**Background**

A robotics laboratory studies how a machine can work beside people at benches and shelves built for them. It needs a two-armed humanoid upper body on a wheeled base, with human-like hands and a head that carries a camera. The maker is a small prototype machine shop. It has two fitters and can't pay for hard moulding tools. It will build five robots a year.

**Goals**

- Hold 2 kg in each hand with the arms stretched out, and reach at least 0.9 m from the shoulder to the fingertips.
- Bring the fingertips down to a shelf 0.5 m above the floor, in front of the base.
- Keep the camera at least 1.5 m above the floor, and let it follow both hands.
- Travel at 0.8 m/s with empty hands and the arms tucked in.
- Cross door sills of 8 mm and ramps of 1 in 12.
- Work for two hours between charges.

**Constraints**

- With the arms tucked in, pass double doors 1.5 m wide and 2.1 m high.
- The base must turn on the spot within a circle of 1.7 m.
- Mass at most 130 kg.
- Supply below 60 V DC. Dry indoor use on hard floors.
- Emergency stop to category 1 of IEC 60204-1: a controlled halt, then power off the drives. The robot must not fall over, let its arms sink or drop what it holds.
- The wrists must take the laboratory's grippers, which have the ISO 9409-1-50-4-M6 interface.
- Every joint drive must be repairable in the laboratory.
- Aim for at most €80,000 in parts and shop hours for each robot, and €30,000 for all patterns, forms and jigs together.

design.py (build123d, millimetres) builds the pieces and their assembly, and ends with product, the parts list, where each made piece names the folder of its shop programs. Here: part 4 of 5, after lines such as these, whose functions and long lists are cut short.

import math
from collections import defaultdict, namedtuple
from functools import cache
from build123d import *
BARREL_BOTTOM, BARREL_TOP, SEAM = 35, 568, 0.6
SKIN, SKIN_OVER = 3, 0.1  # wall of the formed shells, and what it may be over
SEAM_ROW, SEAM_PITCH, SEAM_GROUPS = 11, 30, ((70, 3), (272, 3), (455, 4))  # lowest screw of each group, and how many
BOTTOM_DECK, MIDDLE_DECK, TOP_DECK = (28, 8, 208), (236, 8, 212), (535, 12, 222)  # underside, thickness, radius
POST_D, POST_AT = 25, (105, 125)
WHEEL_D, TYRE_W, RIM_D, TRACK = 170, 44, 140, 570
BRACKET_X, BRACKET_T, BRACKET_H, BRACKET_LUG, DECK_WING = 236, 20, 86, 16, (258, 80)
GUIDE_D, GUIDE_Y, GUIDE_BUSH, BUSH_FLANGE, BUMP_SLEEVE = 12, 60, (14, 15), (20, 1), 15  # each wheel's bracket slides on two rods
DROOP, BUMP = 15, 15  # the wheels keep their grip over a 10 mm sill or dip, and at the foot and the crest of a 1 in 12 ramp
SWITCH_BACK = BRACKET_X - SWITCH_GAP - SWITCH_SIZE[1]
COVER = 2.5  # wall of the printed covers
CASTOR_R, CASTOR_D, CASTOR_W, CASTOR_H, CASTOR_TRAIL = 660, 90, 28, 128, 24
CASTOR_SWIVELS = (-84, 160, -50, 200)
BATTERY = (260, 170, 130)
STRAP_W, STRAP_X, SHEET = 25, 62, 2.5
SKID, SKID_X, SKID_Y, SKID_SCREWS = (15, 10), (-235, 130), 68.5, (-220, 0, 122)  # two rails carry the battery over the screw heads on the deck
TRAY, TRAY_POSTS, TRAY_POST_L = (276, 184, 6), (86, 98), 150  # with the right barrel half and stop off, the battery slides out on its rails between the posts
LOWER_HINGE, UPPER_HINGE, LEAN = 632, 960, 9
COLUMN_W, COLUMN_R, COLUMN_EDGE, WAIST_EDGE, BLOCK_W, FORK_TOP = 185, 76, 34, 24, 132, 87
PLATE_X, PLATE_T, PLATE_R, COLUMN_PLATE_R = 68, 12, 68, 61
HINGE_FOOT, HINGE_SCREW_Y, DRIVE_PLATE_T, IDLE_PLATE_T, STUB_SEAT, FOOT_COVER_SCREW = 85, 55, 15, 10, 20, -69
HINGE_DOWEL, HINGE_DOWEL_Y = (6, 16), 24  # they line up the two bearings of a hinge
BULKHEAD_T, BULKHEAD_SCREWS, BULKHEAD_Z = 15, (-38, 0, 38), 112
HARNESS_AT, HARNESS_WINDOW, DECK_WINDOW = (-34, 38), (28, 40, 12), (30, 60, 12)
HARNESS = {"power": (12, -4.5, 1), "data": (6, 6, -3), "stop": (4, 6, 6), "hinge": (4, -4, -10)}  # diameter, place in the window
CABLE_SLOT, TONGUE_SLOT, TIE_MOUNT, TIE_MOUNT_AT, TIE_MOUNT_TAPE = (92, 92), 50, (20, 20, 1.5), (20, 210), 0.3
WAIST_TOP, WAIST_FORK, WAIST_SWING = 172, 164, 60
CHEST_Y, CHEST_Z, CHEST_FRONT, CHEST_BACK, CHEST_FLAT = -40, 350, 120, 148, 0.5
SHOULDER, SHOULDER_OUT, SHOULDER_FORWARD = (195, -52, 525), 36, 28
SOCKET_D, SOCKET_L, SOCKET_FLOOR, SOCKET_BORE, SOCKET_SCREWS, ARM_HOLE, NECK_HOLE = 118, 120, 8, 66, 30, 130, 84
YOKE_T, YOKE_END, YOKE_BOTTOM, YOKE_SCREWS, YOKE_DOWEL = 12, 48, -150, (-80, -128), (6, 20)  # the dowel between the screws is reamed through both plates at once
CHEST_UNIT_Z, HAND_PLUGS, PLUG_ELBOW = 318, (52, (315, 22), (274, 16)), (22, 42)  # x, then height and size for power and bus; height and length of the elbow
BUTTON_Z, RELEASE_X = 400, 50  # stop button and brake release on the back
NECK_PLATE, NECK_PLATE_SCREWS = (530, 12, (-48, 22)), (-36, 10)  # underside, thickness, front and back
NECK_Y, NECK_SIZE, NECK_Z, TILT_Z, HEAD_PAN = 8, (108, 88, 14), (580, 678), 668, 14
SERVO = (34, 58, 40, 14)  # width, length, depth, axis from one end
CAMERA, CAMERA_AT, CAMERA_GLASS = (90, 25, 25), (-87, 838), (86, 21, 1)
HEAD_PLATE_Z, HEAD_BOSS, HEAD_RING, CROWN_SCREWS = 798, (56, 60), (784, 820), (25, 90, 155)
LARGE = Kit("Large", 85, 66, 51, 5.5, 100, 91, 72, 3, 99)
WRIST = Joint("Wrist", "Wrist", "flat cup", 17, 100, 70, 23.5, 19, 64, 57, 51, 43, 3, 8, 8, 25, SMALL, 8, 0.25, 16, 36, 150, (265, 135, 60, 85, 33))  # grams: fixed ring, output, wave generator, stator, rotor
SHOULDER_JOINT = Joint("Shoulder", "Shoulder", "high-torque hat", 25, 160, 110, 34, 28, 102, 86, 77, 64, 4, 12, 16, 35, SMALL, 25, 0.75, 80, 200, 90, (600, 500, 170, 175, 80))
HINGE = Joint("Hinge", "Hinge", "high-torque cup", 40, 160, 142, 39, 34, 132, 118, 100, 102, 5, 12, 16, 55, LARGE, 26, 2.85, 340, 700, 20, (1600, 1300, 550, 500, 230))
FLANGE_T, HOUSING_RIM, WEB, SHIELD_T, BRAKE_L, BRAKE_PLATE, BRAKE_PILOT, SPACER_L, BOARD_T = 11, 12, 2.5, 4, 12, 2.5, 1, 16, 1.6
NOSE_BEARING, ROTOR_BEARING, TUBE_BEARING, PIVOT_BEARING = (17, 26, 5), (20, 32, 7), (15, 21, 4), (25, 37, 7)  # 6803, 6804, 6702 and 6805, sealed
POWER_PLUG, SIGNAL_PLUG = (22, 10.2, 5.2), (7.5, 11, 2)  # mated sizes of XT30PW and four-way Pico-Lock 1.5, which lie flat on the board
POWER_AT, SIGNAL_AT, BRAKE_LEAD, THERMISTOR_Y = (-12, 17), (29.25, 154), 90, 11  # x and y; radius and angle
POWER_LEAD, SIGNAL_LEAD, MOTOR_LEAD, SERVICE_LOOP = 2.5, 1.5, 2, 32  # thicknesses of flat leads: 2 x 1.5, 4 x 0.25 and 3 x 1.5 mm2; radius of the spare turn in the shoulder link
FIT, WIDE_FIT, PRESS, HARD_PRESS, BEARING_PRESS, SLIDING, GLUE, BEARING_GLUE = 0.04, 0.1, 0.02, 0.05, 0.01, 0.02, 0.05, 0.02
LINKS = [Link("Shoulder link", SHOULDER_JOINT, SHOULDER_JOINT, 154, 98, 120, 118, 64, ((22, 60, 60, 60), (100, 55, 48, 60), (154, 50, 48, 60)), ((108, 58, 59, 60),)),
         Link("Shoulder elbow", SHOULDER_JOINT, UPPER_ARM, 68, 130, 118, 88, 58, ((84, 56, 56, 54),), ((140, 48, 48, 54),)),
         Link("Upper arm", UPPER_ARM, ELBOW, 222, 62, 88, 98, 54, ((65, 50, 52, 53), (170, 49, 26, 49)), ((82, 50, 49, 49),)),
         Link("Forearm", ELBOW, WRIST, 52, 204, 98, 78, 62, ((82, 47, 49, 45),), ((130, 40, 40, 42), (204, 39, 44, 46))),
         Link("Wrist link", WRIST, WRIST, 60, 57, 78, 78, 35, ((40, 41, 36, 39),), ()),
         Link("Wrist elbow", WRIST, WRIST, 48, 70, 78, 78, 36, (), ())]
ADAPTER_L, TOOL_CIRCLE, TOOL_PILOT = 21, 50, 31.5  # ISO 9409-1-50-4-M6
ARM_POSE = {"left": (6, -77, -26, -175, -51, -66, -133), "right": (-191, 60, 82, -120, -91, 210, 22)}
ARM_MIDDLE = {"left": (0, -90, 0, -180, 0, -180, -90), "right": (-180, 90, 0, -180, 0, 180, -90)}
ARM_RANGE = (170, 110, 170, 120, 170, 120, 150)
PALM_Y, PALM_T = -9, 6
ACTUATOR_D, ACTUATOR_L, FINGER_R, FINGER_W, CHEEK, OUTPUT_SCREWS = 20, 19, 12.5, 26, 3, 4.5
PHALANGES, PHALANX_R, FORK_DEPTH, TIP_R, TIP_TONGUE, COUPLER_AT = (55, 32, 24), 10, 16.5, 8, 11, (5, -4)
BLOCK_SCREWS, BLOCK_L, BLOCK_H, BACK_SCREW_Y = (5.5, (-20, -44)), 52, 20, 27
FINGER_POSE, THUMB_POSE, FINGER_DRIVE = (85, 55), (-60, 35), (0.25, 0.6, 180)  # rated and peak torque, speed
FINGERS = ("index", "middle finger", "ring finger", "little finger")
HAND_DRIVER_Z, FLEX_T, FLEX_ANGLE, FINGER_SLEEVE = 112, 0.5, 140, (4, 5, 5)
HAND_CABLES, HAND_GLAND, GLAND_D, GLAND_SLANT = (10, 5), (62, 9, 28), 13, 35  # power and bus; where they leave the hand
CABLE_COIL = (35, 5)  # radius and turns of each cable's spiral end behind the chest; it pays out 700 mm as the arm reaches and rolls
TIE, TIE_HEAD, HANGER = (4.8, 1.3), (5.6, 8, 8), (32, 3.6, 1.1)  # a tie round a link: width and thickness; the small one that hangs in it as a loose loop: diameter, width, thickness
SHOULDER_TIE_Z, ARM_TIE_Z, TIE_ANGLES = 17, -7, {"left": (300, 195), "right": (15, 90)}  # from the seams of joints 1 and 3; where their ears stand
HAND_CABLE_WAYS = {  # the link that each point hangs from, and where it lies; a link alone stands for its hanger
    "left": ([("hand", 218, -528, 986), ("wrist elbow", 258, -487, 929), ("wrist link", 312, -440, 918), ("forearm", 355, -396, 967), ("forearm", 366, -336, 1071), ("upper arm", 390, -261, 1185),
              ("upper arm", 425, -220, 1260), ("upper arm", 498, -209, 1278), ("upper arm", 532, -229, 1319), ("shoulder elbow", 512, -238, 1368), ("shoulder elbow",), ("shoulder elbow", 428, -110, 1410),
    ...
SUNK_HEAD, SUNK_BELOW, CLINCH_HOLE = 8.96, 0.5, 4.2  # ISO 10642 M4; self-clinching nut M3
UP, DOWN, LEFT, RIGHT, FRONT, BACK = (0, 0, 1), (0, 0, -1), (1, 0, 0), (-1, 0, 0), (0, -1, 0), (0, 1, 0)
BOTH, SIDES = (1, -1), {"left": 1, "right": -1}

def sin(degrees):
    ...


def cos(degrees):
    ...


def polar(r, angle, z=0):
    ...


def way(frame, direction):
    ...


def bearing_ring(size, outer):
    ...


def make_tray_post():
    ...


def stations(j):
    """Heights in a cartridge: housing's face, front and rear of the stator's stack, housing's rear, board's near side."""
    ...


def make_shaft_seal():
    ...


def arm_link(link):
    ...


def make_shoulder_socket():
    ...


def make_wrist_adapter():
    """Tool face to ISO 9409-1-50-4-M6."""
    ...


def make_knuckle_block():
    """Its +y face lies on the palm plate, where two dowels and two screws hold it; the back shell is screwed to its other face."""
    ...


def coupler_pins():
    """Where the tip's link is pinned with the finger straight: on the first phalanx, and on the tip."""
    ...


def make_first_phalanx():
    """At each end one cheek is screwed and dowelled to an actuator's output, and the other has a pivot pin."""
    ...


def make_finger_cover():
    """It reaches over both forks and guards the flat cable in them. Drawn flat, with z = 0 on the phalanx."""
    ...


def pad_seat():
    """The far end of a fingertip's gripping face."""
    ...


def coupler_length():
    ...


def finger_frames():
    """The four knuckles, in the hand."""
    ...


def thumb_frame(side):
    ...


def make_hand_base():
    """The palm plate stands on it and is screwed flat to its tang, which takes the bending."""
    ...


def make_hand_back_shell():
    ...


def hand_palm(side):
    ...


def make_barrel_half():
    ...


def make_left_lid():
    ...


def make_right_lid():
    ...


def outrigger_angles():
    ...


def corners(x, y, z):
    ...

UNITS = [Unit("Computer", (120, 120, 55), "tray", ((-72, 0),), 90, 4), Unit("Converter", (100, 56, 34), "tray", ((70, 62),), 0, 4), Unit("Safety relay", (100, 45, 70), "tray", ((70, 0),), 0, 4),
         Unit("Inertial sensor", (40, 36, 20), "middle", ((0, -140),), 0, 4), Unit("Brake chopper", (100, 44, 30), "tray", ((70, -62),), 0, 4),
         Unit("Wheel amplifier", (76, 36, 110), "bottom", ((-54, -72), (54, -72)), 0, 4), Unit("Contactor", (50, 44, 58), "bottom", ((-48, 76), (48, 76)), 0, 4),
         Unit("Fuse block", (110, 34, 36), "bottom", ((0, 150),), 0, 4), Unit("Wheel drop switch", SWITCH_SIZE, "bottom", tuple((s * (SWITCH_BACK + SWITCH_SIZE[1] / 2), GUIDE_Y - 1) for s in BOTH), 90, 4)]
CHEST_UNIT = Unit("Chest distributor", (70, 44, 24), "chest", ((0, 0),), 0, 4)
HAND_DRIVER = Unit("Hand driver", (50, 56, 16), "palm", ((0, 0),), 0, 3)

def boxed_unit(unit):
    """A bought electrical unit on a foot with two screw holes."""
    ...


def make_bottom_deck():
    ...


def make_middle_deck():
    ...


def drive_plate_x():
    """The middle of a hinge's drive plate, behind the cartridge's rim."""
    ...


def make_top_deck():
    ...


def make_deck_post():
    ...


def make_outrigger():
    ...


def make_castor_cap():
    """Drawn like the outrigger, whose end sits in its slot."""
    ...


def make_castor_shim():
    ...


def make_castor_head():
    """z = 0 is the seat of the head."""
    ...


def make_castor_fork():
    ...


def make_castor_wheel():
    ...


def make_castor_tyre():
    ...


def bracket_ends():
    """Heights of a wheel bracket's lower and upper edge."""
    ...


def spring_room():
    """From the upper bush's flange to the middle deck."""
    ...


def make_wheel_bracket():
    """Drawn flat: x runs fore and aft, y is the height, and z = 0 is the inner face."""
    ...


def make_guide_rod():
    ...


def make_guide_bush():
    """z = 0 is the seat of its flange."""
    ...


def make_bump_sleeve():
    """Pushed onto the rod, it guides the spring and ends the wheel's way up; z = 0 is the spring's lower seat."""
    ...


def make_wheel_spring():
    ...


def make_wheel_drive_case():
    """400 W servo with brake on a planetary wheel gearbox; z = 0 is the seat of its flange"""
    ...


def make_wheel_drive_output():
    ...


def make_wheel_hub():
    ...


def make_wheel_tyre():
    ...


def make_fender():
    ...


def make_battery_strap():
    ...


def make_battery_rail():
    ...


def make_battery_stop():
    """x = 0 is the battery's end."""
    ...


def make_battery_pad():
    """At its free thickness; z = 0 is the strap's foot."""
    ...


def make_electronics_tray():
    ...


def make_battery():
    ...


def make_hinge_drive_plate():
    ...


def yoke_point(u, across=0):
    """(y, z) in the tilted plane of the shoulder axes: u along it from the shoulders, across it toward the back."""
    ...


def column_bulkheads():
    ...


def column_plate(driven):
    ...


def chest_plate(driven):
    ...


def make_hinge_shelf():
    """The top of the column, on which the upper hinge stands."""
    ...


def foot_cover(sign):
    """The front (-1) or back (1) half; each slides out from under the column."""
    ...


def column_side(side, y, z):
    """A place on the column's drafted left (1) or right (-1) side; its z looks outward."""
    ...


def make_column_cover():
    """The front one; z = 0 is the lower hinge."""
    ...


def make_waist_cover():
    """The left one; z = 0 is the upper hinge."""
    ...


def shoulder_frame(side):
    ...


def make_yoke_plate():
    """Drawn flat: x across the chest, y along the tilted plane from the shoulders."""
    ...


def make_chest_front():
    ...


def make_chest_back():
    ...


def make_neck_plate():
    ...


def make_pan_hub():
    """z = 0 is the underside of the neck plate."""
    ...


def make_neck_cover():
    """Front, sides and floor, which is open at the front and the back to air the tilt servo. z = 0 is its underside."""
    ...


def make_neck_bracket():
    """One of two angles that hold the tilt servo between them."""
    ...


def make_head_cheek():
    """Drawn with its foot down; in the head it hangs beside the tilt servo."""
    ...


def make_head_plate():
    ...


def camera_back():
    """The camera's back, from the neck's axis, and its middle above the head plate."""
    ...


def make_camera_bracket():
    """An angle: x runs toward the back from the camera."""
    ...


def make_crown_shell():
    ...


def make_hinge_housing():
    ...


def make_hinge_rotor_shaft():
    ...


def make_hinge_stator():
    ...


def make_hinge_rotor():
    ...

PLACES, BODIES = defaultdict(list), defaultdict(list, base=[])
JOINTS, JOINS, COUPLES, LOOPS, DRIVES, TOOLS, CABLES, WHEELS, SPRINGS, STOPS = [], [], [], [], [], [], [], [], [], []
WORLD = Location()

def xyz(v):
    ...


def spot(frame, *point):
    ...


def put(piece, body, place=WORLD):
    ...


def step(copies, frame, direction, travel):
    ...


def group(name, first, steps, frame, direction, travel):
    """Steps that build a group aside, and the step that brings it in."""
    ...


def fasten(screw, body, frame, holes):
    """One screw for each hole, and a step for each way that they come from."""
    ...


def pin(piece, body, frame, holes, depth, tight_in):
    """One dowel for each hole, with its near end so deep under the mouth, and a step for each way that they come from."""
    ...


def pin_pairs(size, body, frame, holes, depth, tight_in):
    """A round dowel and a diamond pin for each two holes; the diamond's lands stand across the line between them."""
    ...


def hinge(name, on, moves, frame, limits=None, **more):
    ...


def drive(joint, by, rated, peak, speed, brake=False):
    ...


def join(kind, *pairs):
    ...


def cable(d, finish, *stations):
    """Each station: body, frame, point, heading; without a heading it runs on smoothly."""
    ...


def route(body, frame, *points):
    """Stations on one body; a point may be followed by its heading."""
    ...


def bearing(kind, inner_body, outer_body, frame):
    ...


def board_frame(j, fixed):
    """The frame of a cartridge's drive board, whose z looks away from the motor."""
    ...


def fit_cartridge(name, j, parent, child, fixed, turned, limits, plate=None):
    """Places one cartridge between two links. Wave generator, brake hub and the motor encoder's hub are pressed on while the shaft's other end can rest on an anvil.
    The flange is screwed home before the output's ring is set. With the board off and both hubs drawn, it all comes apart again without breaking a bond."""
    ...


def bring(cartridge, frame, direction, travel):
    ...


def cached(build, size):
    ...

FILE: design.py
def fit_finger(name, hand, plate, frame, pose, limits, way_in):
    """Places a finger module; returns the steps that build it and fix it on the palm plate."""
    first, middle, tip, link = (f"{name} {part}" for part in ("first", "middle", "tip", "link"))
    at_first = frame * Rot(0, 0, pose[0])
    second = at_first * Pos(PHALANGES[0], 0, 0)
    at_middle = second * Rot(0, 0, pose[1])
    anchor, crank = (Vector(*p) for p in coupler_pins())
    pivot = Vector(PHALANGES[0], 0) + Vector(polar(PHALANGES[1], pose[1]))
    bearing_of = lambda v: math.degrees(math.atan2(v.Y, v.X))
    reach = anchor - pivot
    curl = bearing_of(reach) % 360 + math.degrees(math.acos((reach.length ** 2 + crank.length ** 2 - coupler_length() ** 2) / (2 * reach.length * crank.length))) - bearing_of(crank) % 360
    at_tip = at_first * Pos(pivot) * Rot(0, 0, curl)
    side = -FINGER_W / 2
    at_link = at_first * Pos(anchor.X, anchor.Y, side - 1.7) * Rot(0, 0, bearing_of(pivot + Vector(polar(crank.length, curl + bearing_of(crank))) - anchor))
    block, phalanx, ring_link = put("Knuckle block", hand, frame), put("First phalanx", first, at_first), put("Middle phalanx", middle, at_middle)
    near = [put("Finger actuator case", hand, frame), put("Finger actuator output", first, at_first)]
    at_far = at_middle * Rot(0, 0, FLEX_ANGLE)
    far = [put("Finger actuator case", middle, at_far), put("Finger actuator output", first, second)]
    plugs, back = [put("Finger plug", hand, frame * Rot(0, 0, 180)), put("Finger plug", hand, frame), put("Finger plug", middle, at_far)], at_first * Pos(0, -PHALANX_R, 0) * Rot(90, 0, 0)
    end, axle = put("Fingertip", tip, at_tip), put("Pin 3x26", tip, at_tip * Pos(0, 0, side))
    pins = [put("Link pin", first, at_first * Pos(anchor.X, anchor.Y, side)), put("Link pin", tip, at_tip * Pos(crank.X, crank.Y, side))]
    pad, holes = put("Finger pad", tip, at_tip * pad_seat()), make_first_phalanx().holes
    join("glue", (near[0], block), (far[0], ring_link), (pad, end))
    linings = [put("Finger sleeve", first, at_first * Plane((x, 0, 0), z_dir=inward).location) for x, inward in ((FORK_DEPTH, LEFT), (PHALANGES[0] - FORK_DEPTH, RIGHT))]
    join("press", (axle, end), (pins[0], phalanx), (pins[1], end), *[(lining, phalanx) for lining in linings], *zip(plugs, (near[0], near[0], far[0])))
    hinge(f"{name} knuckle", hand, first, frame, [a - pose[0] for a in limits])
    hinge(f"{name} middle joint", first, middle, second * Rot(0, 0, 0), (-pose[1], 80 - pose[1]))
    hinge(f"{name} tip joint", middle, tip, at_tip)
    hinge(f"{name} link", first, link, at_link)
    LOOPS.append({"between": [link, tip], "at": spot(at_tip, crank.X, crank.Y, side - 1), "axis": xyz(way(frame, UP))})
    drive(f"{name} knuckle", near, *FINGER_DRIVE)
    drive(f"{name} middle joint", far[::-1], *FINGER_DRIVE)
    cable(FLEX_T, "black rubber", (hand, frame, (FINGER_R, 0, 0), LEFT), *route(first, frame, *[polar(FINGER_R + 2, pose[0] * k / 4) for k in (1, 2, 3)]),
          *route(first, at_first, (FORK_DEPTH + 1, 0, 0, LEFT), (PHALANGES[0] - FORK_DEPTH - 1, 0, 0, LEFT)), (middle, at_middle, polar(FINGER_R, FLEX_ANGLE), polar(-1, FLEX_ANGLE)))
    steps = [step(near, frame, UP, 30), step(plugs[0], frame, RIGHT, BLOCK_L), step(plugs[1], frame, LEFT, 10),
             *group(f"{name} phalanx", phalanx, [step(linings[0], at_first, RIGHT, 35), step(linings[1], at_first, LEFT, 35)], at_first, LEFT, 40),
             *group(f"{name} end", ring_link, [step(far, frame, UP, 30), step(plugs[2], at_far, LEFT, 10),
                                               *group(f"{name} pad", end, [step(pad, at_tip * pad_seat(), UP, 10)], at_tip, LEFT, 30), step(axle, frame, UP, 35)], at_first, LEFT, 40),
             *fasten("Screw M2x6", first, at_first, holes["screw"]), *pin("Pin 3x6", first, at_first, holes["dowel"] + holes["pivot"], 0, phalanx),
             step(put("Tip link", link, at_link), frame, DOWN, 10), step(pins, frame, DOWN, 10),
             step(put("Finger cover", first, back), back, UP, 10), *fasten("Screw M2x6", first, back, make_finger_cover().holes["screw"])]
    dowels = [h._replace(along=-h.along) for h in make_knuckle_block().holes["dowel"]]
    return [*pin_pairs("3x10", hand, frame, dowels, PALM_T - 10, plate), {"group": name, "steps": [{"put": [block]}, *steps]},
            {"put": ["@" + name], "path": [xyz(way(frame, FRONT) * 5), xyz(way(frame, way_in) * 90)]}, *fasten("Button screw M3x25", hand, frame, make_knuckle_block().holes["screw"])]


def fit_hand(label, side, frame):
    """side is the thumb's."""
    hand, name = f"{label} hand", label.capitalize()
    base, plate = put("Hand base", hand, frame), put("Palm plate", hand, frame)
    board = frame * Plane((0, PALM_Y + PALM_T, HAND_DRIVER_Z), x_dir=LEFT, z_dir=BACK).location
    steps = [*group(f"{hand} frame", base, [step(plate, frame, UP, 40), *fasten("Screw M4x16", hand, frame, make_hand_base().holes["tang"]),
                                            *fasten("Screw M3x16", hand, frame, make_hand_base().holes["plate"])], frame, UP, 30),
             *fasten("Screw M6x16", hand, frame, make_hand_base().holes["tool"]),
             step(put("Hand driver", hand, board), board, UP, 30), *fasten("Screw M3x8", hand, board, cached(boxed_unit, HAND_DRIVER).holes["foot"]),
             step(put(f"{name} palm shell", hand, frame), frame, FRONT, 60)]
    palm = cached(hand_palm, side).holes
    steps += fasten("Button screw M3x12", hand, frame, palm["plate"]) + fasten("Button screw M3x8", hand, frame, palm["wrist"])
    for finger, at in zip(FINGERS[::-side], finger_frames()):
        steps += fit_finger(f"{label} {finger}", hand, plate, frame * at, FINGER_POSE, (0, 90), LEFT)
        x, y, _ = at.position
        start = ((x, y, HAND_DRIVER_Z + HAND_DRIVER.size[1] / 2), UP) if abs(x) < 20 else ((math.copysign(HAND_DRIVER.size[0] / 2, x), y, HAND_DRIVER_Z + 18), (x, 0, 0))
        cable(1.5, "black rubber", (hand, frame, *start), (hand, frame * at, (-BLOCK_L, 0, 0), LEFT), (hand, frame * at, (-FINGER_R, 0, 0), LEFT))
    thumb = frame * thumb_frame(side)
    steps += fit_finger(f"{label} thumb", hand, plate, thumb, THUMB_POSE, (-75, -30), FRONT)
    cable(1.5, "black rubber", (hand, frame, (0, PALM_Y + PALM_T, HAND_DRIVER_Z), FRONT), (hand, frame, (0, -18, 100), DOWN), (hand, frame, (side * 4, -21, 30), DOWN),
          (hand, frame, (side * 14, -21, 20), (side, 0, 0)), (hand, thumb, (-BLOCK_L, 0, 0), LEFT), (hand, thumb, (-FINGER_R, 0, 0), LEFT))
    back, glands = put("Hand back shell", hand, frame), [frame * Plane(h.at, z_dir=h.along).location for h in make_hand_back_shell().holes["cable"]][::-side]
    bushes = [put(f"{size} cable bush", hand, at) for size, at in zip(("Large", "Small"), glands)]
    join("press", *[(bush, back) for bush in bushes])
    steps += [*group(f"{hand} back", back, [step(bush, at, UP, 25) for bush, at in zip(bushes, glands)], frame, BACK, 60),
              *fasten("Button screw M3x16", hand, frame, make_hand_back_shell().holes["finger"]), *fasten("Button screw M3x8", hand, frame, make_hand_back_shell().holes["wrist"])]
    TOOLS.append({"on": plate, "at": spot(frame, 0, -40, 160), "payload_kg": 2})
    return steps


def arm_frames(label):
    """The seam frame of each of the seven joints, before and after it turns."""
    fixed, frames = CHEST * shoulder_frame(SIDES[label]), []
    for angle, link in zip(ARM_POSE[label], [*LINKS, None]):
        frames.append((fixed, turned := fixed * Rot(0, 0, angle)))
        if link:
            fixed = turned * Pos(link.leg_out, 0, link.leg_in) * Rot(0, 90, 0)
    return frames


def tie_seats(label):
    """For each link that has a cable tie: the tie, its frame, and the frame of a hanger in it."""
    frames, angles = arm_frames(label), TIE_ANGLES[label]
    seats = ((LINKS[0], "Shoulder tie", LINKS[0].d_in, frames[0][1] * Pos(0, 0, SHOULDER_TIE_Z) * Rot(0, 0, angles[0])),
             (LINKS[1], "Arm tie", LINKS[1].d_out, frames[2][0] * Pos(0, 0, ARM_TIE_Z) * Rot(0, 0, angles[1])))
    return {link.name.lower(): (tie, at, at * Pos((d + HANGER[0] + WIDE_FIT) / 2, 0) * Rot(90, 0, 0)) for link, tie, d, at in seats}


def fit_ties(label, castings):
    steps = []
    for link, (piece, at, loop) in tie_seats(label).items():
        tie = put(piece, f"{label} {link}", at)
        join("tie", (tie, castings[link]))
        steps.append(step(tie, at, LEFT, 10))
        if any((link,) in points for points in HAND_CABLE_WAYS[label]):
            hanger = put("Cable hanger", f"{label} {link}", loop)
            join("linked", (hanger, tie))
            steps.append(step(hanger, at, LEFT, 10))
    return steps


def fix_seat(end, body, frame, piece, spigot):
    """The screws and dowels that hold a link on a cartridge's "flange" or "housing"."""
    return pin("Pull dowel", body, frame, piece.holes.get(f"{end}_dowel", []), SUNK_BELOW, spigot) + fasten("Countersunk screw M4x12", body, frame, piece.holes[end])


def fit_arm(label):
    """Returns the steps for the shoulder, which goes in before the chest is closed, and those for the limb.
    The limb is built from the wrist inward: each pair of bus leads is drawn through the next wire tube and plugged in on a board that still lies open."""
    frames, bodies = arm_frames(label), ["chest", *[f"{label} {link.name.lower()}" for link in LINKS], f"{label} hand"]
    drives = []
    for i, j in enumerate([*[link.takes for link in LINKS], WRIST]):
        middle = ARM_MIDDLE[label][i] - ARM_POSE[label][i]
        drives.append(fit_cartridge(f"{label} arm {i + 1}", j, bodies[i], bodies[i + 1], *frames[i], (middle - ARM_RANGE[i], middle + ARM_RANGE[i])))
    socket, tool, castings = frames[0][0], frames[-1][1], {}
    shoulder = [step(put("Shoulder socket", "chest", socket), socket, UP, 40), *fasten("Screw M6x20", "chest", socket, make_shoulder_socket().holes["yoke"]),
                *bring(drives[0], socket, UP, 130), *fix_seat("housing", "chest", socket, make_shoulder_socket(), drives[0].housing)]
    for i, link in reversed(list(enumerate(LINKS))):
        (fixed, turned), ahead, body, piece = frames[i], frames[i + 1][0], bodies[i + 1], cached(arm_link, link)
        corner = turned * Pos(0, 0, link.leg_in)
        casting = castings[link.name.lower()] = put(link.name, body, corner)
        if link is LINKS[-1]:
            steps = [{"put": [casting]}, *bring(drives[-1], ahead, UP, 130)]
        else:
            steps.append(step(casting, ahead, DOWN, 10 - stations(link.holds)[4]))
        steps += fix_seat("housing", body, corner, piece, drives[i + 1].housing)
        if i:
            steps += bring(drives[i], fixed, DOWN, 20)
        else:
            steps = [{"group": f"{label} limb", "steps": steps}, step(f"@{label} limb", fixed, UP, 20)]
        steps += fix_seat("flange", body, corner, piece, drives[i].flange)
        run_bus(bodies[i], body, board_frame(link.takes, fixed), board_frame(link.holds, ahead), link)
    adapter = put("Wrist adapter", bodies[-1], tool)
    steps += [step(adapter, tool, UP, 30), *fix_seat("flange", bodies[-1], tool, make_wrist_adapter(), drives[-1].flange), *pin("Pin 6x16", bodies[-1], tool, make_wrist_adapter().holes["dowel"], -8, adapter)]
    return shoulder, steps + fit_hand(label, -SIDES[label], tool * Pos(0, 0, ADAPTER_L)) + fit_ties(label, castings)


def power_end(sign):
    """Where the lead meets the power plug that comes in (1) or goes out (-1), and its heading, in the board's frame."""
    return (POWER_AT[0] + POWER_PLUG[0], sign * POWER_AT[1], BOARD_T + POWER_PLUG[2] / 2, (-sign, 0, 0))


def signal_end(sign):
    r, angle = SIGNAL_AT
    return (*polar(r - SIGNAL_PLUG[0], sign * angle, BOARD_T + SIGNAL_PLUG[2] / 2), polar(sign, sign * angle))


# The two leads of a bus: thickness, finish, place beside each other; the way from the board into its wire tube, and the ways to the next board from its rim and from behind it.
Lead = namedtuple("Lead", "d finish beside leaving from_rim from_behind")
BUS = (Lead(POWER_LEAD, "orange rubber", 1, [power_end(-1), (19, -9, 8, BACK), (10, -1, 13, RIGHT), (1.5, -1, 3, DOWN)], [(22, 9, 6), power_end(1)], [(22, 14, 17, DOWN), power_end(1)]),
       Lead(SIGNAL_LEAD, "green rubber", -1, [signal_end(-1), (-8, -4, 8, (2, 1, 0)), (-2.5, -1.5, 2, DOWN)], [(14, 4, 6), (0, 7, 5), (-11, 6, 3.5), signal_end(1)], [(-6, 5, 17, DOWN), signal_end(1)]))


def run_bus(parent, child, board, next_board, link):
    """Power and signals from one drive board through its wire tube and the link to the next board. A spare turn in the shoulder link lets the whole limb be plugged in before it is seated."""
    mouth, behind, rim = link.leg_in - FLANGE_T, link.leg_out + stations(link.holds)[4], link.holds.kit.board / 2
    for lead in BUS:
        y = 2 * lead.beside
        if behind > rim:
            between = [(14, 2 * y, behind - 20, DOWN)] * (behind > 2 * rim) + lead.from_behind
        else:
            spare = [(mouth - 26 - 9 * k, (SERVICE_LOOP + y) * sin(90 * k), behind + (SERVICE_LOOP + y) * cos(90 * k)) for k in range(5)]
            between = spare * (link is LINKS[0]) + [(rim + 2, y + 2, 7)] * (mouth > rim + 10) + lead.from_rim
        cable(lead.d, lead.finish, *route(parent, board, *lead.leaving), *route(child, next_board, (mouth, y, behind + 2, RIGHT), *between))


def fit_hinge(name, plates, parent, child, frame, turned, limits):
    """A column hinge on the plate under it; returns the steps that stand its drive and its support on that plate."""
    across = lambda x, base=frame: base * Plane((x, 0, 0), x_dir=BACK, z_dir=LEFT).location
    plate = put(f"{plates} drive plate", parent, across(drive_plate_x() - DRIVE_PLATE_T / 2))
    cartridge = fit_cartridge(name, HINGE, parent, child, across(PLATE_X - FLANGE_T), across(PLATE_X - FLANGE_T, turned), limits, plate)
    idle, axle = put(f"{plates} idle plate", parent, across(-BLOCK_W / 2)), put("Stub axle", parent, across(-BLOCK_W / 2))
    join("press", (axle, idle))
    return bring(cartridge, frame, UP, 40) + group(f"{name} support", idle, [step(axle, frame, RIGHT, 20)], frame, UP, 160)


def fit_side_plates(name, body, parent, frame, bulkheads):
    """Two side plates on a hinge, with the steps that bring in the bulkheads between them."""
    build = column_plate if name == "Column" else chest_plate
    left, right = (frame * Plane((x, 0, 0), x_dir=BACK, z_dir=LEFT).location for x in (PLATE_X, -PLATE_X - PLATE_T))
    idle, rings = put(f"{name} right plate", body, right), bearing("Pivot", parent, body, right * Pos(0, 0, PLATE_T - PIVOT_BEARING[2]))
    join("press", (rings[1], idle))
    join("glue", (rings[0], f"Stub axle-{1 if name == 'Column' else 2}"))  # a retaining compound that lets go with a puller
    return [step(put(f"{name} left plate", body, left), frame, LEFT, 30), *fasten("Screw M5x20", body, left, cached(build, True).holes["spline"]), *bulkheads,
            *fasten("Screw M6x25", body, left, cached(build, True).holes["bulkhead"]), *group(f"{name} right side", idle, [step(rings, frame, LEFT, 20)], frame, RIGHT, 30),
            *fasten("Screw M6x25", body, right, cached(build, False).holes["bulkhead"])]


def lined(plate, lining, kind, body, frame, underside=0):
    """A plate that the harness passes, and the step that lines its window."""
    pair = put(lining, body, frame * Pos(*HARNESS_AT, underside)), put(plate, body, frame)
    join(kind, pair)
    return pair[1], [step(pair[0], frame, UP, 20)]


def fit_grommet(plate, frame):
    grommet = put("Plate grommet", "chest", frame)
    join("press", (grommet, plate))
    return step(grommet, frame, UP, 20)


def fit_clinch_nuts(sheet, frame, holes):
    nuts = [put("Clinch nut", "head", frame * Plane(h.at, z_dir=-h.along).location) for h in holes]
    join("press", *[(nut, sheet) for nut in nuts])
    return step(nuts, frame, -holes[0].along, 10)


def fit_units(deck, z):
    steps = []
    for unit in (u for u in UNITS if u.deck == deck):
        for at in (Pos(*p, z) * Rot(0, 0, unit.turn) for p in unit.at):
            steps += [step(put(unit.name, "base", at), at, UP, 40), *fasten("Screw M4x8" if deck == "tray" else "Screw M4x10", "base", at, cached(boxed_unit, unit).holes["foot"])]
    return steps


def fit_wheel(label, rods):
    """A drive wheel on its sprung slide, which keeps it on the floor over dips and sills."""
    frame = Rot(0, 0, 90 - 90 * SIDES[label]) * Plane((BRACKET_X, 0, 0), x_dir=BACK, z_dir=LEFT).location
    axis, wheel, slide, (bottom, top) = frame * Pos(0, WHEEL_D / 2, 0), f"{label} wheel", f"{label} suspension", bracket_ends()
    on_rods = lambda z: [Pos(SIDES[label] * (BRACKET_X + BRACKET_T / 2), s * GUIDE_Y, z) for s in BOTH]
    bracket, unit = put("Wheel bracket", slide, frame), [put("Wheel drive case", slide, axis), put("Wheel drive output", wheel, axis)]
    hub, tyre, seats = put("Wheel hub", wheel, axis), put("Wheel tyre", wheel, axis), on_rods(top + BUSH_FLANGE[1])
    lower, upper = [put("Guide bush", slide, at * Rot(180, 0, 0)) for at in on_rods(bottom)], [put("Guide bush", slide, at) for at in on_rods(top)]
    sleeves, springs = [put("Bump sleeve", "base", at) for at in seats], [put("Wheel spring", "base", at) for at in seats]
    join("glue", (tyre, hub))
    join("press", *[(bush, bracket) for bush in lower + upper], *zip(sleeves, rods))
    JOINTS.append({"name": slide, "type": "slide", "on": "base", "moves": slide, "at": xyz(seats[0].position), "axis": list(UP), "range": [-DROOP, BUMP]})
    STOPS.extend([{"joint": slide, "at": -DROOP, "between": [lower[0], "Bottom deck-1"]}, {"joint": slide, "at": BUMP, "between": [upper[0], sleeves[0]]}])
    SPRINGS.extend({"copy": spring, "from": [slide, spot(at, 0, 0, 0)], "to": ["base", spot(at, 0, 0, spring_room())]} for spring, at in zip(springs, seats))
    hinge(wheel, slide, wheel, Plane(axis.position, z_dir=LEFT).location)
    drive(wheel, unit, 24, 70, 680, True)
    WHEELS.append([wheel, tyre])
    return [*group(wheel, bracket, [step(lower, WORLD, DOWN, 20), step(upper, WORLD, UP, 20), step(unit, axis, DOWN, 90), *fasten("Screw M5x20", slide, axis, make_wheel_drive_case().holes["flange"]),
                                    *group(f"{wheel} rim", hub, [step(tyre, axis, UP, 60)], axis, UP, 70), *fasten("Screw M5x12", wheel, axis, make_wheel_hub().holes["screw"])], WORLD, UP, 210),
            step(sleeves, WORLD, UP, 120), step(springs, WORLD, UP, 120)]


def fit_outrigger(k, angle):
    frame = Rot(0, 0, angle) * Rot(90, 0, 0)
    seat = Pos(polar(CASTOR_R, angle, CASTOR_H)) * Rot(0, 0, CASTOR_SWIVELS[k])
    axle, fork, wheel = seat * Pos(CASTOR_TRAIL, 0, CASTOR_D / 2 - CASTOR_H) * Rot(90, 0, 0), f"castor fork {k + 1}", f"castor wheel {k + 1}"
    castor = [put("Castor head", "base", seat), put("Castor fork", fork, seat), put("Castor wheel", wheel, axle), put("Castor tyre", wheel, axle)]
    hinge(fork, "base", fork, seat)
    hinge(wheel, fork, wheel, axle)
    steps = [step(put("Castor cap", "base", frame), frame, LEFT, 40), *fasten("Screw M8x30", "base", frame, make_castor_cap().holes["outrigger"]),
             step(put("Castor shim", "base", seat), WORLD, DOWN, 20), step(castor, WORLD, DOWN, 40)]
    return group(f"outrigger {k + 1}", put("Outrigger", "base", frame), steps, WORLD, UP, 60)


def fit_base():
    bottom, middle, top = make_bottom_deck().holes, make_middle_deck().holes, make_top_deck().holes
    floor, shelf = sum(BOTTOM_DECK[:2]), sum(MIDDLE_DECK[:2])
    first, rods = put("Bottom deck", "base"), [put("Guide rod", "base", Pos(h.at.X, h.at.Y, floor)) for h in bottom["guide"]]
    steps = [{"put": [first]}, *fit_units("bottom", floor), step(rods, WORLD, UP, 20), *fasten("Screw M6x20", "base", WORLD, bottom["guide"]), *fit_wheel("left", rods[:2]), *fit_wheel("right", rods[2:]),
             *[s for k, a in enumerate(outrigger_angles()) for s in fit_outrigger(k, a)], *fasten("Screw M8x25", "base", WORLD, bottom["outrigger"])]
    posts = [put("Deck post", "base", Pos(p)) for p in corners(*POST_AT, shelf)]
    steps += group("middle deck", put("Middle deck", "base"), [step(posts, WORLD, UP, 20), *fasten("Screw M8x25", "base", WORLD, middle["post"])], WORLD, UP, 40)
    steps += [*fasten("Screw M6x20", "base", WORLD, middle["guide"]), *fasten("Screw M8x25", "base", WORLD, middle["outrigger"])]
    for at in (Pos(0, s * SKID_Y, shelf) for s in BOTH):
        steps += [step(put("Battery rail", "base", at), at, UP, 300), *fasten("Countersunk screw M4x16", "base", at, make_battery_rail().holes["deck"])]
    steps.append(step(put("Battery", "base", Pos(0, 0, shelf + SKID[1])), WORLD, RIGHT, 400))
    for at in (Pos(s * STRAP_X, 0, shelf) * Rot(0, 0, 90) for s in BOTH):
        strap, pad = put("Battery strap", "base", at), put("Battery pad", "base", at)
        join("glue", (pad, strap))
        steps += [*group(strap.lower(), strap, [step(pad, at, DOWN, 20)], at, UP, 300), *fasten("Screw M4x10", "base", at, make_battery_strap().holes["foot"])]
    for at in (Rot(0, 0, angle) * Pos(BATTERY[0] / 2, 0, shelf) for angle in (0, 180)):
        steps += [step(put("Battery stop", "base", at), at, LEFT, 40), *fasten("Screw M4x10", "base", at, make_battery_stop().holes["foot"])]
    tray = Pos(0, 0, shelf + TRAY_POST_L)
    steps += [step([put("Tray post", "base", Pos(h.at)) for h in middle["tray"]], WORLD, UP, 300), step(put("Electronics tray", "base", tray), WORLD, UP, 160),
              *fasten("Screw M4x12", "base", tray, make_electronics_tray().holes["post"]), *fit_units("middle", shelf), *fit_units("tray", shelf + TRAY_POST_L + TRAY[2])]
    lower = fit_hinge("lower hinge", "Hinge", "base", "column", COLUMN, COLUMN, (-10, 60))
    deck, strip = lined("Top deck", "Deck edge strip", "glue", "base", WORLD, TOP_DECK[0])
    steps += group("top deck", deck, [*strip, *pin_pairs("6x16", "base", WORLD, top["hinge"], -HINGE_DOWEL[1] / 2, deck), *lower,
                                      *fasten("Screw M8x30", "base", WORLD, top["drive"]), *fasten("Screw M6x25", "base", WORLD, top["idle"])], WORLD, UP, 40)
    steps += fasten("Screw M8x30", "base", WORLD, top["post"])
    for x, y, _ in corners(SEAM_ROW, 1, 0):
        at = Pos(x, 0, 0) * Rot(0, 0, 90 * y) * Rot(90, 0, 0)
        steps.append(step(put("Seam rib", "base", at), at, LEFT, 60))
    return [*steps, *fasten("Screw M4x16", "base", WORLD, bottom["rib"]), *fasten("Screw M4x20", "base", WORLD, top["rib"])]


def fit_column():
    low, high = (COLUMN * Pos(0, 0, z - BULKHEAD_T / 2) for z in column_bulkheads())
    holes, brace = make_hinge_shelf().holes, lined("Bulkhead", "Harness grip", "press", "column", low)
    upper = fit_hinge("upper hinge", "Waist", "column", "chest", Pos(0, 0, UPPER_HINGE), CHEST, (-WAIST_SWING - LEAN, 45 - LEAN))
    shelf, strip = lined("Hinge shelf", "Bulkhead edge strip", "glue", "column", high)
    dowels = pin("Pin 8x24", "column", high, holes["dowel"], -PLATE_T, shelf) + pin_pairs("6x16", "column", high, holes["hinge"], -HINGE_DOWEL[1] / 2, shelf)
    crown = group("column top", shelf, [*strip, *dowels, *upper, *fasten("Screw M8x30", "column", high, holes["drive"]), *fasten("Screw M6x25", "column", high, holes["idle"])], WORLD, RIGHT, 30)
    steps = fit_side_plates("Column", "column", "base", COLUMN, [*group("column bulkhead", *brace, WORLD, RIGHT, 30), *crown])
    screws, halves = make_column_cover().holes["screw"], (COLUMN, COLUMN * Rot(0, 0, 180))
    for at in halves:
        steps += [step([put("Cover standoff", "column", at * Plane((s * (PLATE_X + PLATE_T), h.at.Y, h.at.Z), x_dir=UP, z_dir=-h.along).location) for h in screws if h.at.X * s > 0], at, (s, 0, 0), 20) for s in BOTH]
    for at in halves:
        steps += [step(put("Column cover", "column", at), at, FRONT, 90), *fasten("Button screw M3x8", "column", at, screws)]
    mount = put("Tie mount", "column", COLUMN * column_side(1, *TIE_MOUNT_AT).offset(TIE_MOUNT_TAPE).location)
    join("glue", (mount, "Column cover-2"))
    steps.append(step(mount, WORLD, LEFT, 10))
    for piece, sign in (("Front foot cover", -1), ("Back foot cover", 1)):
        steps += [step(put(piece, "base", COLUMN), WORLD, (0, sign, 0), 90), *fasten("Button screw M4x10", "base", COLUMN, cached(foot_cover, sign).holes["screw"])]
    return steps


def fit_chest():
    brace = lined("Bulkhead", "Bulkhead edge strip", "glue", "chest", CHEST * Pos(0, 0, BULKHEAD_Z - BULKHEAD_T / 2))
    steps = fit_side_plates("Chest", "chest", "column", CHEST, group("chest bulkhead", *brace, CHEST, RIGHT, 30))
    for label, s in SIDES.items():
        steps.append(fit_grommet(f"Chest {label} plate-1", CHEST * Plane((s * (PLATE_X + PLATE_T), *yoke_point(sum(YOKE_SCREWS) / 2)), z_dir=(s, 0, 0)).location))
        at = CHEST * Plane((s * PLATE_X, 0, CHEST_UNIT_Z), x_dir=BACK, z_dir=(-s, 0, 0)).location
        steps += [step(put("Chest distributor", "chest", at), at, UP, 30), *fasten("Screw M4x10", "chest", at, cached(boxed_unit, CHEST_UNIT).holes["foot"])]
    for s in BOTH:
        at = CHEST * Pos(0, *yoke_point(0, s * SOCKET_SCREWS)) * Rot(SHOULDER_FORWARD, 0, 0) * Rot(0, 0, 90 + 90 * s) * Rot(90, 0, 0)
        yoke, holes = put("Yoke plate", "chest", at), make_yoke_plate().holes
        steps += [step(yoke, at, LEFT, 330), *fasten("Screw M6x25", "chest", at, holes["tongue"]), *pin("Pin 6x20", "chest", at, holes["dowel"], 0, yoke)]
    for at in (CHEST, CHEST * Rot(0, 0, 180)):
        steps += [step(put("Waist cover", "chest", at), at, LEFT, 100), *fasten("Button screw M4x16", "chest", at, make_waist_cover().holes["screw"])]
    return steps


def fit_neck():
    """Returns the steps for the plate with its servo, and those for the hub."""
    z, t, _ = NECK_PLATE
    servo, axis = CHEST * Pos(0, NECK_Y, z - SERVO[2] / 2), HEAD * Pos(0, NECK_Y, z)
    plate, pan = put("Neck plate", "chest", CHEST), [put("Neck servo case", "chest", servo), put("Neck servo output", "neck", servo * Rot(0, 0, HEAD_PAN))]
    rings, hub = bearing("Pivot", "neck", "chest", axis * Pos(0, 0, t - PIVOT_BEARING[2])), put("Pan hub", "neck", axis)
    join("press", (rings[1], plate))
    join("glue", (rings[0], hub))
    hinge("neck pan", "chest", "neck", axis, (-45 - HEAD_PAN, 45 - HEAD_PAN))
    drive("neck pan", pan, 3, 10, 90)
    steps = group("neck plate", plate, [step(rings, CHEST, UP, 20), fit_grommet(plate, CHEST * Pos(make_neck_plate().holes["cable"][0].at)),
                                        step(pan, CHEST, DOWN, 20), *fasten("Screw M3x16", "chest", CHEST, make_neck_plate().holes["servo"])], CHEST, UP, 60)
    return steps + fasten("Screw M6x20", "chest", CHEST, make_neck_plate().holes["side"]), [step(hub, CHEST, UP, 40), *fasten("Screw M3x12", "neck", axis, make_pan_hub().holes["horn"])]


def fit_head():
    seats = [NECK * Pos(0, 0, COVER) * Rot(0, 0, a) for a in (0, 180)]
    servo, plate = HEAD * Plane((0, NECK_Y, TILT_Z), x_dir=BACK, z_dir=LEFT).location, HEAD * Pos(0, NECK_Y, HEAD_PLATE_Z)
    cheeks, mount, camera = [plate * Rot(0, 180, a) for a in (0, 180)], plate * Pos(0, camera_back()[0], SHEET) * Rot(0, 0, 90), HEAD * Pos(0, CAMERA_AT[0] + CAMERA[1], CAMERA_AT[1])
    tilt = [put("Neck servo case", "neck", servo), put("Neck servo output", "head", servo)]
    hinge("neck tilt", "neck", "head", servo, (-30, 30))
    drive("neck tilt", tilt, 3, 10, 90)
    crown, visor, face, band = (put(piece, "head", HEAD) for piece in ("Crown shell", "Visor", "Face shell", "Head ring"))
    join("glue", (visor, crown), (band, face))

    def with_nuts(piece, at, holes, direction, travel):
        sheet = put(piece, "head", at)
        return group(sheet.lower(), sheet, [fit_clinch_nuts(sheet, at, holes["nut"])], at, direction, travel)

    return [step(put("Neck cover", "neck", NECK), HEAD, UP, 30),
            *group("neck tilt", put("Neck bracket", "neck", seats[0]), [step(tilt, HEAD, UP, 40), step(put("Neck bracket", "neck", seats[1]), seats[1], RIGHT, 30),
                   *[s for at in seats for s in fasten("Button screw M3x8", "neck", at, make_neck_bracket().holes["servo"])],
                   *[s for at in cheeks for s in (*with_nuts("Head cheek", at, make_head_cheek().holes, LEFT, 20), *fasten("Button screw M3x8", "head", at, make_head_cheek().holes["horn"]))]], HEAD, UP, 110),
            *[s for at in seats for s in fasten("Screw M3x12", "neck", at, make_neck_bracket().holes["hub"])],
            step(put("Neck back cover", "neck", NECK), NECK, BACK, 40), *fasten("Tapping screw 2.9x9.5", "neck", NECK, make_neck_cover().holes["back"]),
            *group("face", face, [step(band, HEAD, UP, 40)], HEAD, UP, 160), *with_nuts("Head plate", plate, make_head_plate().holes, UP, 40),
            *fasten("Button screw M3x8", "head", plate, make_head_plate().holes["cheek"]), *fasten("Tapping screw 2.9x13", "head", plate, make_head_plate().holes["shell"]),
            *group("camera", put("Camera bracket", "head", mount), [step([put("Depth camera", "head", camera), put("Camera glass", "head", camera)], HEAD, FRONT, 20), *fasten("Button screw M3x8", "head", mount, make_camera_bracket().holes["camera"])], HEAD, UP, 30),
            *fasten("Button screw M3x8", "head", mount, make_camera_bracket().holes["foot"]),
            *group("crown", crown, [step(visor, HEAD, FRONT, 80)], HEAD, UP, 80), *fasten("Tapping screw 2.9x9.5", "head", HEAD, make_crown_shell().holes["crown"])]


def fit_in_panel(piece, nut, body, frame):
    return [step(put(piece, body, frame * Pos(0, 0, SKIN_OVER)), frame, UP, 45), step(put(nut, body, frame), frame, DOWN, 45)]


def fit_shells():
    steps = []
    for sign, name, shell in ((-1, "front", make_chest_front()), (1, "back", make_chest_back())):
        posts = [put(f"Chest {name} post", "chest", CHEST * Plane((h.at.X, sign * PLATE_R, h.at.Z), z_dir=(0, sign, 0)).location) for h in shell.holes["post"]]
        copy, outward = put(f"Chest {name}", "chest", CHEST), Vector(0, sign, 0)
        steps.append(step(posts, CHEST, outward, 20))
        if sign > 0:
            units = [("Stop button", "Large panel nut"), ("Release button", "Small panel nut"), *[("Hand power connector", "Large panel nut"), ("Hand bus connector", "Small panel nut")] * 2]
            ports = [CHEST * Plane(h.at, x_dir=(h.at.X or 1, 0, 0), z_dir=BACK).location for h in shell.holes["port"]]
            steps.append({"group": "chest back", "steps": [{"put": [copy]}, *[s for unit, at in zip(units, ports) for s in fit_in_panel(*unit, "chest", at)]]})
        first = Vector(0, sign * cos(SHOULDER_FORWARD), sign * sin(SHOULDER_FORWARD))
        steps += [{"put": ["@chest back" if sign > 0 else copy], "path": [xyz(way(CHEST, first * 24)), xyz(way(CHEST, outward * 190))]}, *fasten("Button screw M4x10", "chest", CHEST, shell.holes["post"])]
    for label, side in SIDES.items():
        at = Rot(0, 0, 90 - 90 * side)
        steps += [step(put("Fender", f"{label} suspension", at), at, LEFT, 120), *fasten("Button screw M4x10", f"{label} suspension", at, make_fender().holes["screw"]),
                  {"put": [put("Barrel half", "base", at)], "path": [[18 * side, 0, 0], [0, 0, 215], [300 * side, 0, 0]]}, *fasten("Button screw M3x10", "base", at, make_barrel_half().holes["seam"])]
    steps.append(step([put("Lid standoff", "base", Pos(h.at)) for h in make_top_deck().holes["lid"]], WORLD, UP, 45))
    for (label, side), lid, unit in zip(SIDES.items(), (make_left_lid(), make_right_lid()), (("Main switch", "Large panel nut"), ("Charging socket", "Small panel nut"))):
        at = Rot(0, 0, 90 - 90 * side)
        steps += [{"group": f"{label} lid", "steps": [{"put": [put(f"{label.capitalize()} lid", "base", at)]}, *fit_in_panel(*unit, "base", at * Pos(lid.holes["switch"][0].at))]},
                  {"put": [f"@{label} lid"], "path": [[10 * side, 0, 0], [0, 0, 45], [200 * side, 0, 0]]}, *fasten("Button screw M4x10", "base", at, lid.holes["rim"])]
    return steps


COLUMN = Pos(0, 0, LOWER_HINGE)
CHEST = Pos(0, 0, UPPER_HINGE) * Rot(LEAN, 0, 0)

HEAD = CHEST * Pos(0, NECK_Y, 0) * Rot(0, 0, HEAD_PAN) * Pos(0, -NECK_Y, 0)
NECK = HEAD * Pos(0, NECK_Y, NECK_Z[0])


# ==== Wiring but for the hands' cables

def up_the_column(name):
    """Stations from under the top deck, round the back of both hinges and into the chest. The column's bulkhead grips the cable; it slides in the other windows, out of a loop in the base and one in the chest."""
    _, across, out = HARNESS[name]
    x, y, round_hinge, top = HARNESS_AT[0] + across, HARNESS_AT[1] + out, LARGE.barrel / 2 + 9 + max(out, -6), UPPER_HINGE - LOWER_HINGE
    through = lambda body, frame, z: [(body, frame, (x, y, z + s * BULKHEAD_T / 2), UP) for s in (-1, 1)]
    return [("base", WORLD, (x, y + 6, TOP_DECK[0] + 6), UP), ("base", COLUMN, (x, round_hinge, 0), UP), ("column", COLUMN, (x, min(y, 44), 54), None), *through("column", COLUMN, BULKHEAD_Z), *through("column", COLUMN, column_bulkheads()[1]),
            ("column", COLUMN, (x, round_hinge, top), UP), *through("chest", CHEST, BULKHEAD_Z), ("chest", CHEST, (x, y - 84, 205), UP)]


def run_hinge_bus():
    """Power from the fuse block, and its logic and brake rails with the computer's CAN, to the lower hinge's board, and on to the upper one's."""
    lower, upper = (board_frame(HINGE, Plane((PLATE_X - FLANGE_T, 0, z), x_dir=BACK, z_dir=LEFT).location) for z in (LOWER_HINGE, UPPER_HINGE))
    from_below = ([(24, 52, 6), (24, 31, 6, FRONT), power_end(1)], [(0, 54, 7), (2, 24, 7.6), (-2, 11, 7.6), (-11, 6, 4), signal_end(1)])
    leaving = ([power_end(-1), (28, 0, 6, BACK), (30, 44, 6)], [signal_end(-1), (-8, -6, 5), (10, -4, 6), (33, 16, 8), (33, 44, 7)])
    cable(POWER_LEAD, "orange rubber", *route("base", WORLD, (-46, 158, 72, UP), (-46, 154, 240), (-32, 140, 440), (-40, 30, 510), (-42, 24, 541, UP)), *route("base", lower, *from_below[0]))
    cable(SIGNAL_LEAD, "yellow rubber", *route("base", WORLD, (-38, 160, 72, UP), (-40, 156, 240), (-27, 140, 440), (-36, 22, 510), (-39, 16, 541, UP)), *route("base", lower, *from_below[1]))
    cable(SIGNAL_LEAD, "green rubber", *route("base", WORLD, (-30, 0, 455, UP), (-37, 14, 541, UP)), *route("base", lower, *from_below[1]))
    for lead, start, end, shift in zip(BUS, leaving, from_below, (-SIGNAL_LEAD / 2, POWER_LEAD / 2)):
        column = [(body, frame * Pos(shift, 0, 0), *rest) for body, frame, *rest in [*route("base", WORLD, (-50, 46, 562), (-47, 63, 586)), *up_the_column("hinge")[1:7]]]
        cable(lead.d, lead.finish, *route("base", lower, *start), *column, *route("column", upper, *end))


def coil(side, y, z, d, upward):
    """The spiral end of a hand cable, from its last turn to the one at the plug."""
    r, turns = CABLE_COIL
    x = HAND_PLUGS[0] + PLUG_ELBOW[1] + r + 6
    return [(side * (x + r * sin(a)), y + (d + 1) * a / 360, z + upward * r * (1 - cos(a)), (-side * cos(a), -(d + 1) / (2 * math.pi * r), -upward * sin(a))) for a in range(360 * turns, -1, -90)]


def run_cables():
    for d, colour, *points in (
            (6, "red", (20, 85, 340, BACK), (46, 126, 400), (57, 140, 559, UP)),  # battery to main switch
            (6, "red", (67, 140, 559, DOWN), (58, 152, 400), (42, 150, 240), (40, 150, 72, DOWN)),  # main switch to fuse block
            (6, "blue", (0, 85, 300, BACK), (12, 136, 240), (20, 150, 72, DOWN)),  # battery's minus
            (5, "black", (-62, 140, 573, DOWN), (-44, 126, 400), (-20, 85, 340, FRONT)),  # charging socket
            (6, "red", (42, 133, 56, FRONT), (42, 98, 56, FRONT)), (6, "red", (23, 76, 75, RIGHT), (-23, 76, 75, RIGHT)),  # through both contactors
            (6, "orange", (-42, 98, 56, BACK), (-42, 133, 56, BACK)),  # and back to the branch fuses
            (8, "orange", (-46, 141, 72, UP), (-42, 40, 190, FRONT), (-40, -72, 146, DOWN)), (8, "orange", (-16, -72, 120, LEFT), (16, -72, 120, LEFT)),  # drive rail to the wheel amplifiers
            (4, "yellow", (-35, 138, 72, UP), (-30, 40, 186, FRONT), (-28, -72, 146, DOWN)), (4, "yellow", (-16, -72, 100, LEFT), (16, -72, 100, LEFT)),  # their logic and brake rails
            (3, "yellow", (120, -12, 440, LEFT), (176, 4, 400), (196, 28, 240, DOWN), (200, 50, 90), (SWITCH_BACK, 54, 43, LEFT)),  # safety relay to both wheel drop switches
            (3, "yellow", (SWITCH_BACK, 64, 43, RIGHT), (130, 50, 45), (70, 44, 45, RIGHT), (-70, 44, 45, RIGHT), (-130, 50, 45), (-SWITCH_BACK, 59, 43, RIGHT)),
            (5, "red", (0, 150, 72, UP), (-6, 158, 240), (20, 140, 380), (40, 90, 418, FRONT)),  # fuse block to converter
            (4, "red", (70, 34, 420, FRONT), (70, 22.5, 420, FRONT)), (4, "red", (20, 50, 422, RIGHT), (-12, 50, 422, RIGHT)),  # 24 V to safety relay and computer
            (4, "green", (20, 8, 430, RIGHT), (-12, 8, 430, RIGHT)),
            (4, "yellow", (120, 0, 440, LEFT), (168, 30, 400), (150, 130, 350), (90, 154, 300), (62, 130, 242), (48, 86, 94, DOWN)), (4, "yellow", (23, 88, 60, RIGHT), (-23, 88, 60, RIGHT)),  # contactor coils
            (5, "orange", (54, -72, 146, UP), (54, -56, 200), (96, 60, 210), (52, 122, 224), (30, 126, 300), (4, 104, 430), (4, 10, 470), (40, -62, 430, DOWN)),  # regeneration clamp
            (4, "green", (-40, -60, 425, FRONT), (-16, -130, 370), (0, -140, 264, DOWN)),  # inertial sensor
            (4, "green", (-110, 60, 425, BACK), (-80, 120, 390), (-58, 140, 240), (-66, 40, 205), (-70, -72, 146, DOWN))):  # CAN to the wheel amplifiers
        cable(d, f"{colour} rubber", *route("base", WORLD, *points))
    low, z, side = CHEST_UNIT_Z - CHEST_UNIT.size[1] / 2, CHEST_UNIT_Z, PLATE_X - CHEST_UNIT.size[2]
    top = low + CHEST_UNIT.size[1]
    cable(HARNESS["power"][0], "orange rubber", *route("base", WORLD, (-24, 146, 72, UP), (-28, 134, 240, UP), (15, 168, 363), (-62, 161, 432, (-2, -2, 3))), *up_the_column("power"), *route("chest", CHEST, (-56, 16, low, UP)))
    cable(HARNESS["data"][0], "green rubber", *route("base", WORLD, (-40, -30, 455, UP), (-76, -10, 486), (-62, 34, 494)), *up_the_column("data"), *route("chest", CHEST, (-50, -8, low, UP)))
    cable(HARNESS["stop"][0], "yellow rubber", *route("base", WORLD, (40, -8, 470, UP), (56, 30, 500), (6, 62, 500)), *up_the_column("stop"),
          *route("chest", CHEST, (-14, 36, 340), (0, 50, BUTTON_Z - 4), (0, CHEST_Y + CHEST_BACK - 37.7, BUTTON_Z, BACK)))
    cable(3, "yellow rubber", *route("chest", CHEST, (56, 26, top, UP), (RELEASE_X, CHEST_Y + CHEST_BACK - 21.7, BUTTON_Z, BACK)))
    run_hinge_bus()
    cable(10, "orange rubber", *route("chest", CHEST, (-side, 0, z, LEFT), (side, 0, z, LEFT)))
    cable(3, "black rubber", *route("chest", CHEST, (50, -10, top, UP), (28, 6, 392), (8, -14, 450), (0, -22, NECK_PLATE[0] - SERVO[2], UP)))
    for d, x, dy, end in ((3, -35, 2.5, route("neck", NECK, (-34, 22, 30), (-8, 36, 60), (0, SERVO[0] / 2, 72, FRONT))),
                          (4, -33, -2, route("neck", NECK, (-40, 0, 80)) + route("head", HEAD, (-36, 50, HEAD_PLATE_Z - 20), (-36, 24, HEAD_PLATE_Z + 30), (-36, CAMERA_AT[0] + CAMERA[1], CAMERA_AT[1], FRONT)))):
        cable(d, "black rubber", *route("chest", CHEST, (-52 - dy, 24, top, UP), (-40 - dy, 58, 410), (x, NECK_Y + dy, NECK_PLATE[0] + 4, UP)), *route("neck", NECK, (x - 2, dy, 0, UP)), *end)
    for label, s in SIDES.items():
        socket, hand = arm_frames(label)[0][0], arm_frames(label)[-1][1] * Pos(0, 0, ADAPTER_L)
        for d, colour, level in ((7, "orange", 100), (5, "green", 72)):  # wheel servo with its brake, and encoder
            cable(d, f"{colour} rubber", ("base", WORLD, (s * 92, -76, level), (s, 0, 0)), (f"{label} suspension", WORLD, (s * 140, -30, level), BACK))
        for lead in BUS:
            y, grommet = 2 * lead.beside, yoke_point(sum(YOKE_SCREWS) / 2, -2 * lead.beside)
            cable(lead.d, lead.finish, *route("chest", CHEST, (s * 52, 6 - y, top, UP), (s * 46, 4 - y, 400), (s * (PLATE_X + PLATE_T / 2), *grommet, (s, 0, 0))),
                  *route("chest", board_frame(SHOULDER_JOINT, socket), (2 * y, 4 + y, 40), *lead.from_behind))
        for d, edge, dz, (level, _), points in zip(HAND_CABLES, (s, -s), (8, -12), HAND_PLUGS[1:], HAND_CABLE_WAYS[label]):
            gland = make_hand_back_shell().holes["cable"][edge < 0]
            inside = [(*(gland.at + gland.along * run), -gland.along) for run in ((HAND_DRIVER_Z - HAND_DRIVER.size[1] / 2 - gland.at.Z) / gland.along.Z, 6)]
            x, face = s * HAND_PLUGS[0], CHEST_Y + SEAM / 2 + CHEST_BACK + SKIN_OVER
            port = [*coil(s, face + PLUG_ELBOW[0], level, d, edge * s), (x + s * PLUG_ELBOW[1], face + PLUG_ELBOW[0], level, (-s, 0, 0))]
            cable(4, "black rubber", *route("chest", CHEST, (x, face - 16, level, FRONT), (x, CHEST_UNIT.size[0] / 2, z + dz, FRONT)))
            outside = [(body if body == "chest" else f"{label} {body}", WORLD, p or tie_seats(label)[body][2].position, None) for body, *p in points]
            cable(d, "black rubber", *route(f"{label} hand", hand, *inside), *outside, *route("chest", CHEST, *port))


def arm_move(label, *angles):
    return {f"{label} arm {k}": a for k, a in enumerate(angles, 1)}


def grasp(knuckle, middle, thumb):
    return {f"{label} {finger} {joint}": angle for label in SIDES for finger in (*FINGERS, "thumb") for joint, angle in (("knuckle", thumb if finger == "thumb" else knuckle), ("middle joint", middle / 2 if finger == "thumb" else middle))}


def rolled(distance):
    """The castors swing in behind and roll along."""
    return {"roll": distance} | {f"castor {part} {k}": angle for k, swivel in enumerate(CASTOR_SWIVELS, 1)
                                 for part, angle in (("fork", (270 - swivel) % 360 - 180), ("wheel", round(math.degrees(distance / (CASTOR_D / 2)))))}


SHOW = [{"move": {**rolled(300), "neck pan": -HEAD_PAN, "neck tilt": 20, **arm_move("left", 24, 4, -17, -56, -57, -43, 82), **arm_move("right", -17, -2, -1, 31, 25, 27, -35), **grasp(-80, -50, -12)}, "seconds": 1.8},
        {"move": {"lower hinge": 55, "upper hinge": -55 - LEAN, **arm_move("left", 24, 13, -18, -37, -59, -59, 74), **arm_move("right", -13, -3, -1, 10, 38, 24, -29)}, "seconds": 5.5},
        {"move": {**grasp(-40, -15, 8), **arm_move("left", 21, 16, -19, -36, -61, -57, 77), **arm_move("right", -10, -5, 0, 9, 37, 26, -30)}, "seconds": 0.8},
        {"move": {"lower hinge": 0, "upper hinge": -LEAN, "neck tilt": 0, **arm_move("left", 28, 9, -14, -62, -55, -36, 89), **arm_move("right", -22, -10, -5, 37, 18, 28, -40)}, "seconds": 5.5},
        {"move": {**rolled(500), "neck pan": 25}, "seconds": 1.2}]

if __name__ == "__main__":
    order = [*fit_base(), *fit_column(), *fit_chest()]
    (neck, hub), (left_shoulder, left_arm), (right_shoulder, right_arm) = fit_neck(), fit_arm("left"), fit_arm("right")
    order += [*neck, *left_shoulder, *right_shoulder, *hub, *fit_head(), *fit_shells(), *left_arm, *right_arm]
    run_cables()

    def copies(name, piece):
        return [Part(piece.wrapped.Moved(at.wrapped)) for at in PLACES[name]]

    assembly = Compound(children=[
        *copies("Bottom deck", make_bottom_deck()),  # Bottom deck
        *copies("Wheel bracket", make_wheel_bracket()),  # Wheel bracket
        *copies("Guide rod", make_guide_rod()),  # Guide rod
        *copies("Guide bush", make_guide_bush()),  # Guide bush
        *copies("Bump sleeve", make_bump_sleeve()),  # Bump sleeve
        *copies("Wheel spring", make_wheel_spring()),  # Wheel spring
        *copies("Wheel drop switch", cached(boxed_unit, UNITS[8])),  # Wheel drop switch
        *copies("Wheel drive case", make_wheel_drive_case()),  # Wheel drive case
        *copies("Wheel drive output", make_wheel_drive_output()),  # Wheel drive output
        *copies("Wheel hub", make_wheel_hub()),  # Wheel hub
        *copies("Wheel tyre", make_wheel_tyre()),  # Wheel tyre
        *copies("Castor head", make_castor_head()),  # Castor head
        *copies("Castor fork", make_castor_fork()),  # Castor fork
        *copies("Castor wheel", make_castor_wheel()),  # Castor wheel
        *copies("Castor tyre", make_castor_tyre()),  # Castor tyre
        *copies("Castor cap", make_castor_cap()),  # Castor cap
        *copies("Castor shim", make_castor_shim()),  # Castor shim
        *copies("Outrigger", make_outrigger()),  # Outrigger
        *copies("Wheel amplifier", cached(boxed_unit, UNITS[5])),  # Wheel amplifier
        *copies("Contactor", cached(boxed_unit, UNITS[6])),  # Contactor
        *copies("Fuse block", cached(boxed_unit, UNITS[7])),  # Fuse block
        *copies("Deck post", make_deck_post()),  # Deck post
        *copies("Middle deck", make_middle_deck()),  # Middle deck
        *copies("Battery rail", make_battery_rail()),  # Battery rail
        *copies("Battery", make_battery()),  # Battery
        *copies("Battery strap", make_battery_strap()),  # Battery strap
        *copies("Battery pad", make_battery_pad()),  # Battery pad
        *copies("Battery stop", make_battery_stop()),  # Battery stop
        *copies("Tray post", make_tray_post()),  # Tray post
        *copies("Electronics tray", make_electronics_tray()),  # Electronics tray
        *copies("Inertial sensor", cached(boxed_unit, UNITS[3])),  # Inertial sensor
        *copies("Computer", cached(boxed_unit, UNITS[0])),  # Computer
        *copies("Converter", cached(boxed_unit, UNITS[1])),  # Converter
        *copies("Safety relay", cached(boxed_unit, UNITS[2])),  # Safety relay
        *copies("Brake chopper", cached(boxed_unit, UNITS[4])),  # Brake chopper
        *copies("Hinge drive plate", make_hinge_drive_plate()),  # Hinge drive plate
        *copies("Hinge housing", make_hinge_housing()),  # Hinge housing
        *copies("Shaft seal", make_shaft_seal()),  # Shaft seal
        *copies("Hinge stator", make_hinge_stator()),  # Hinge stator
        *copies("Hinge rotor shaft", make_hinge_rotor_shaft()),  # Hinge rotor shaft
        *copies("Hinge rotor", make_hinge_rotor()),  # Hinge rotor
        *copies("Rotor bearing inner ring", bearing_ring(ROTOR_BEARING, False)),  # Rotor bearing inner ring
        *copies("Rotor bearing outer ring", bearing_ring(ROTOR_BEARING, True)),  # Rotor bearing outer ring
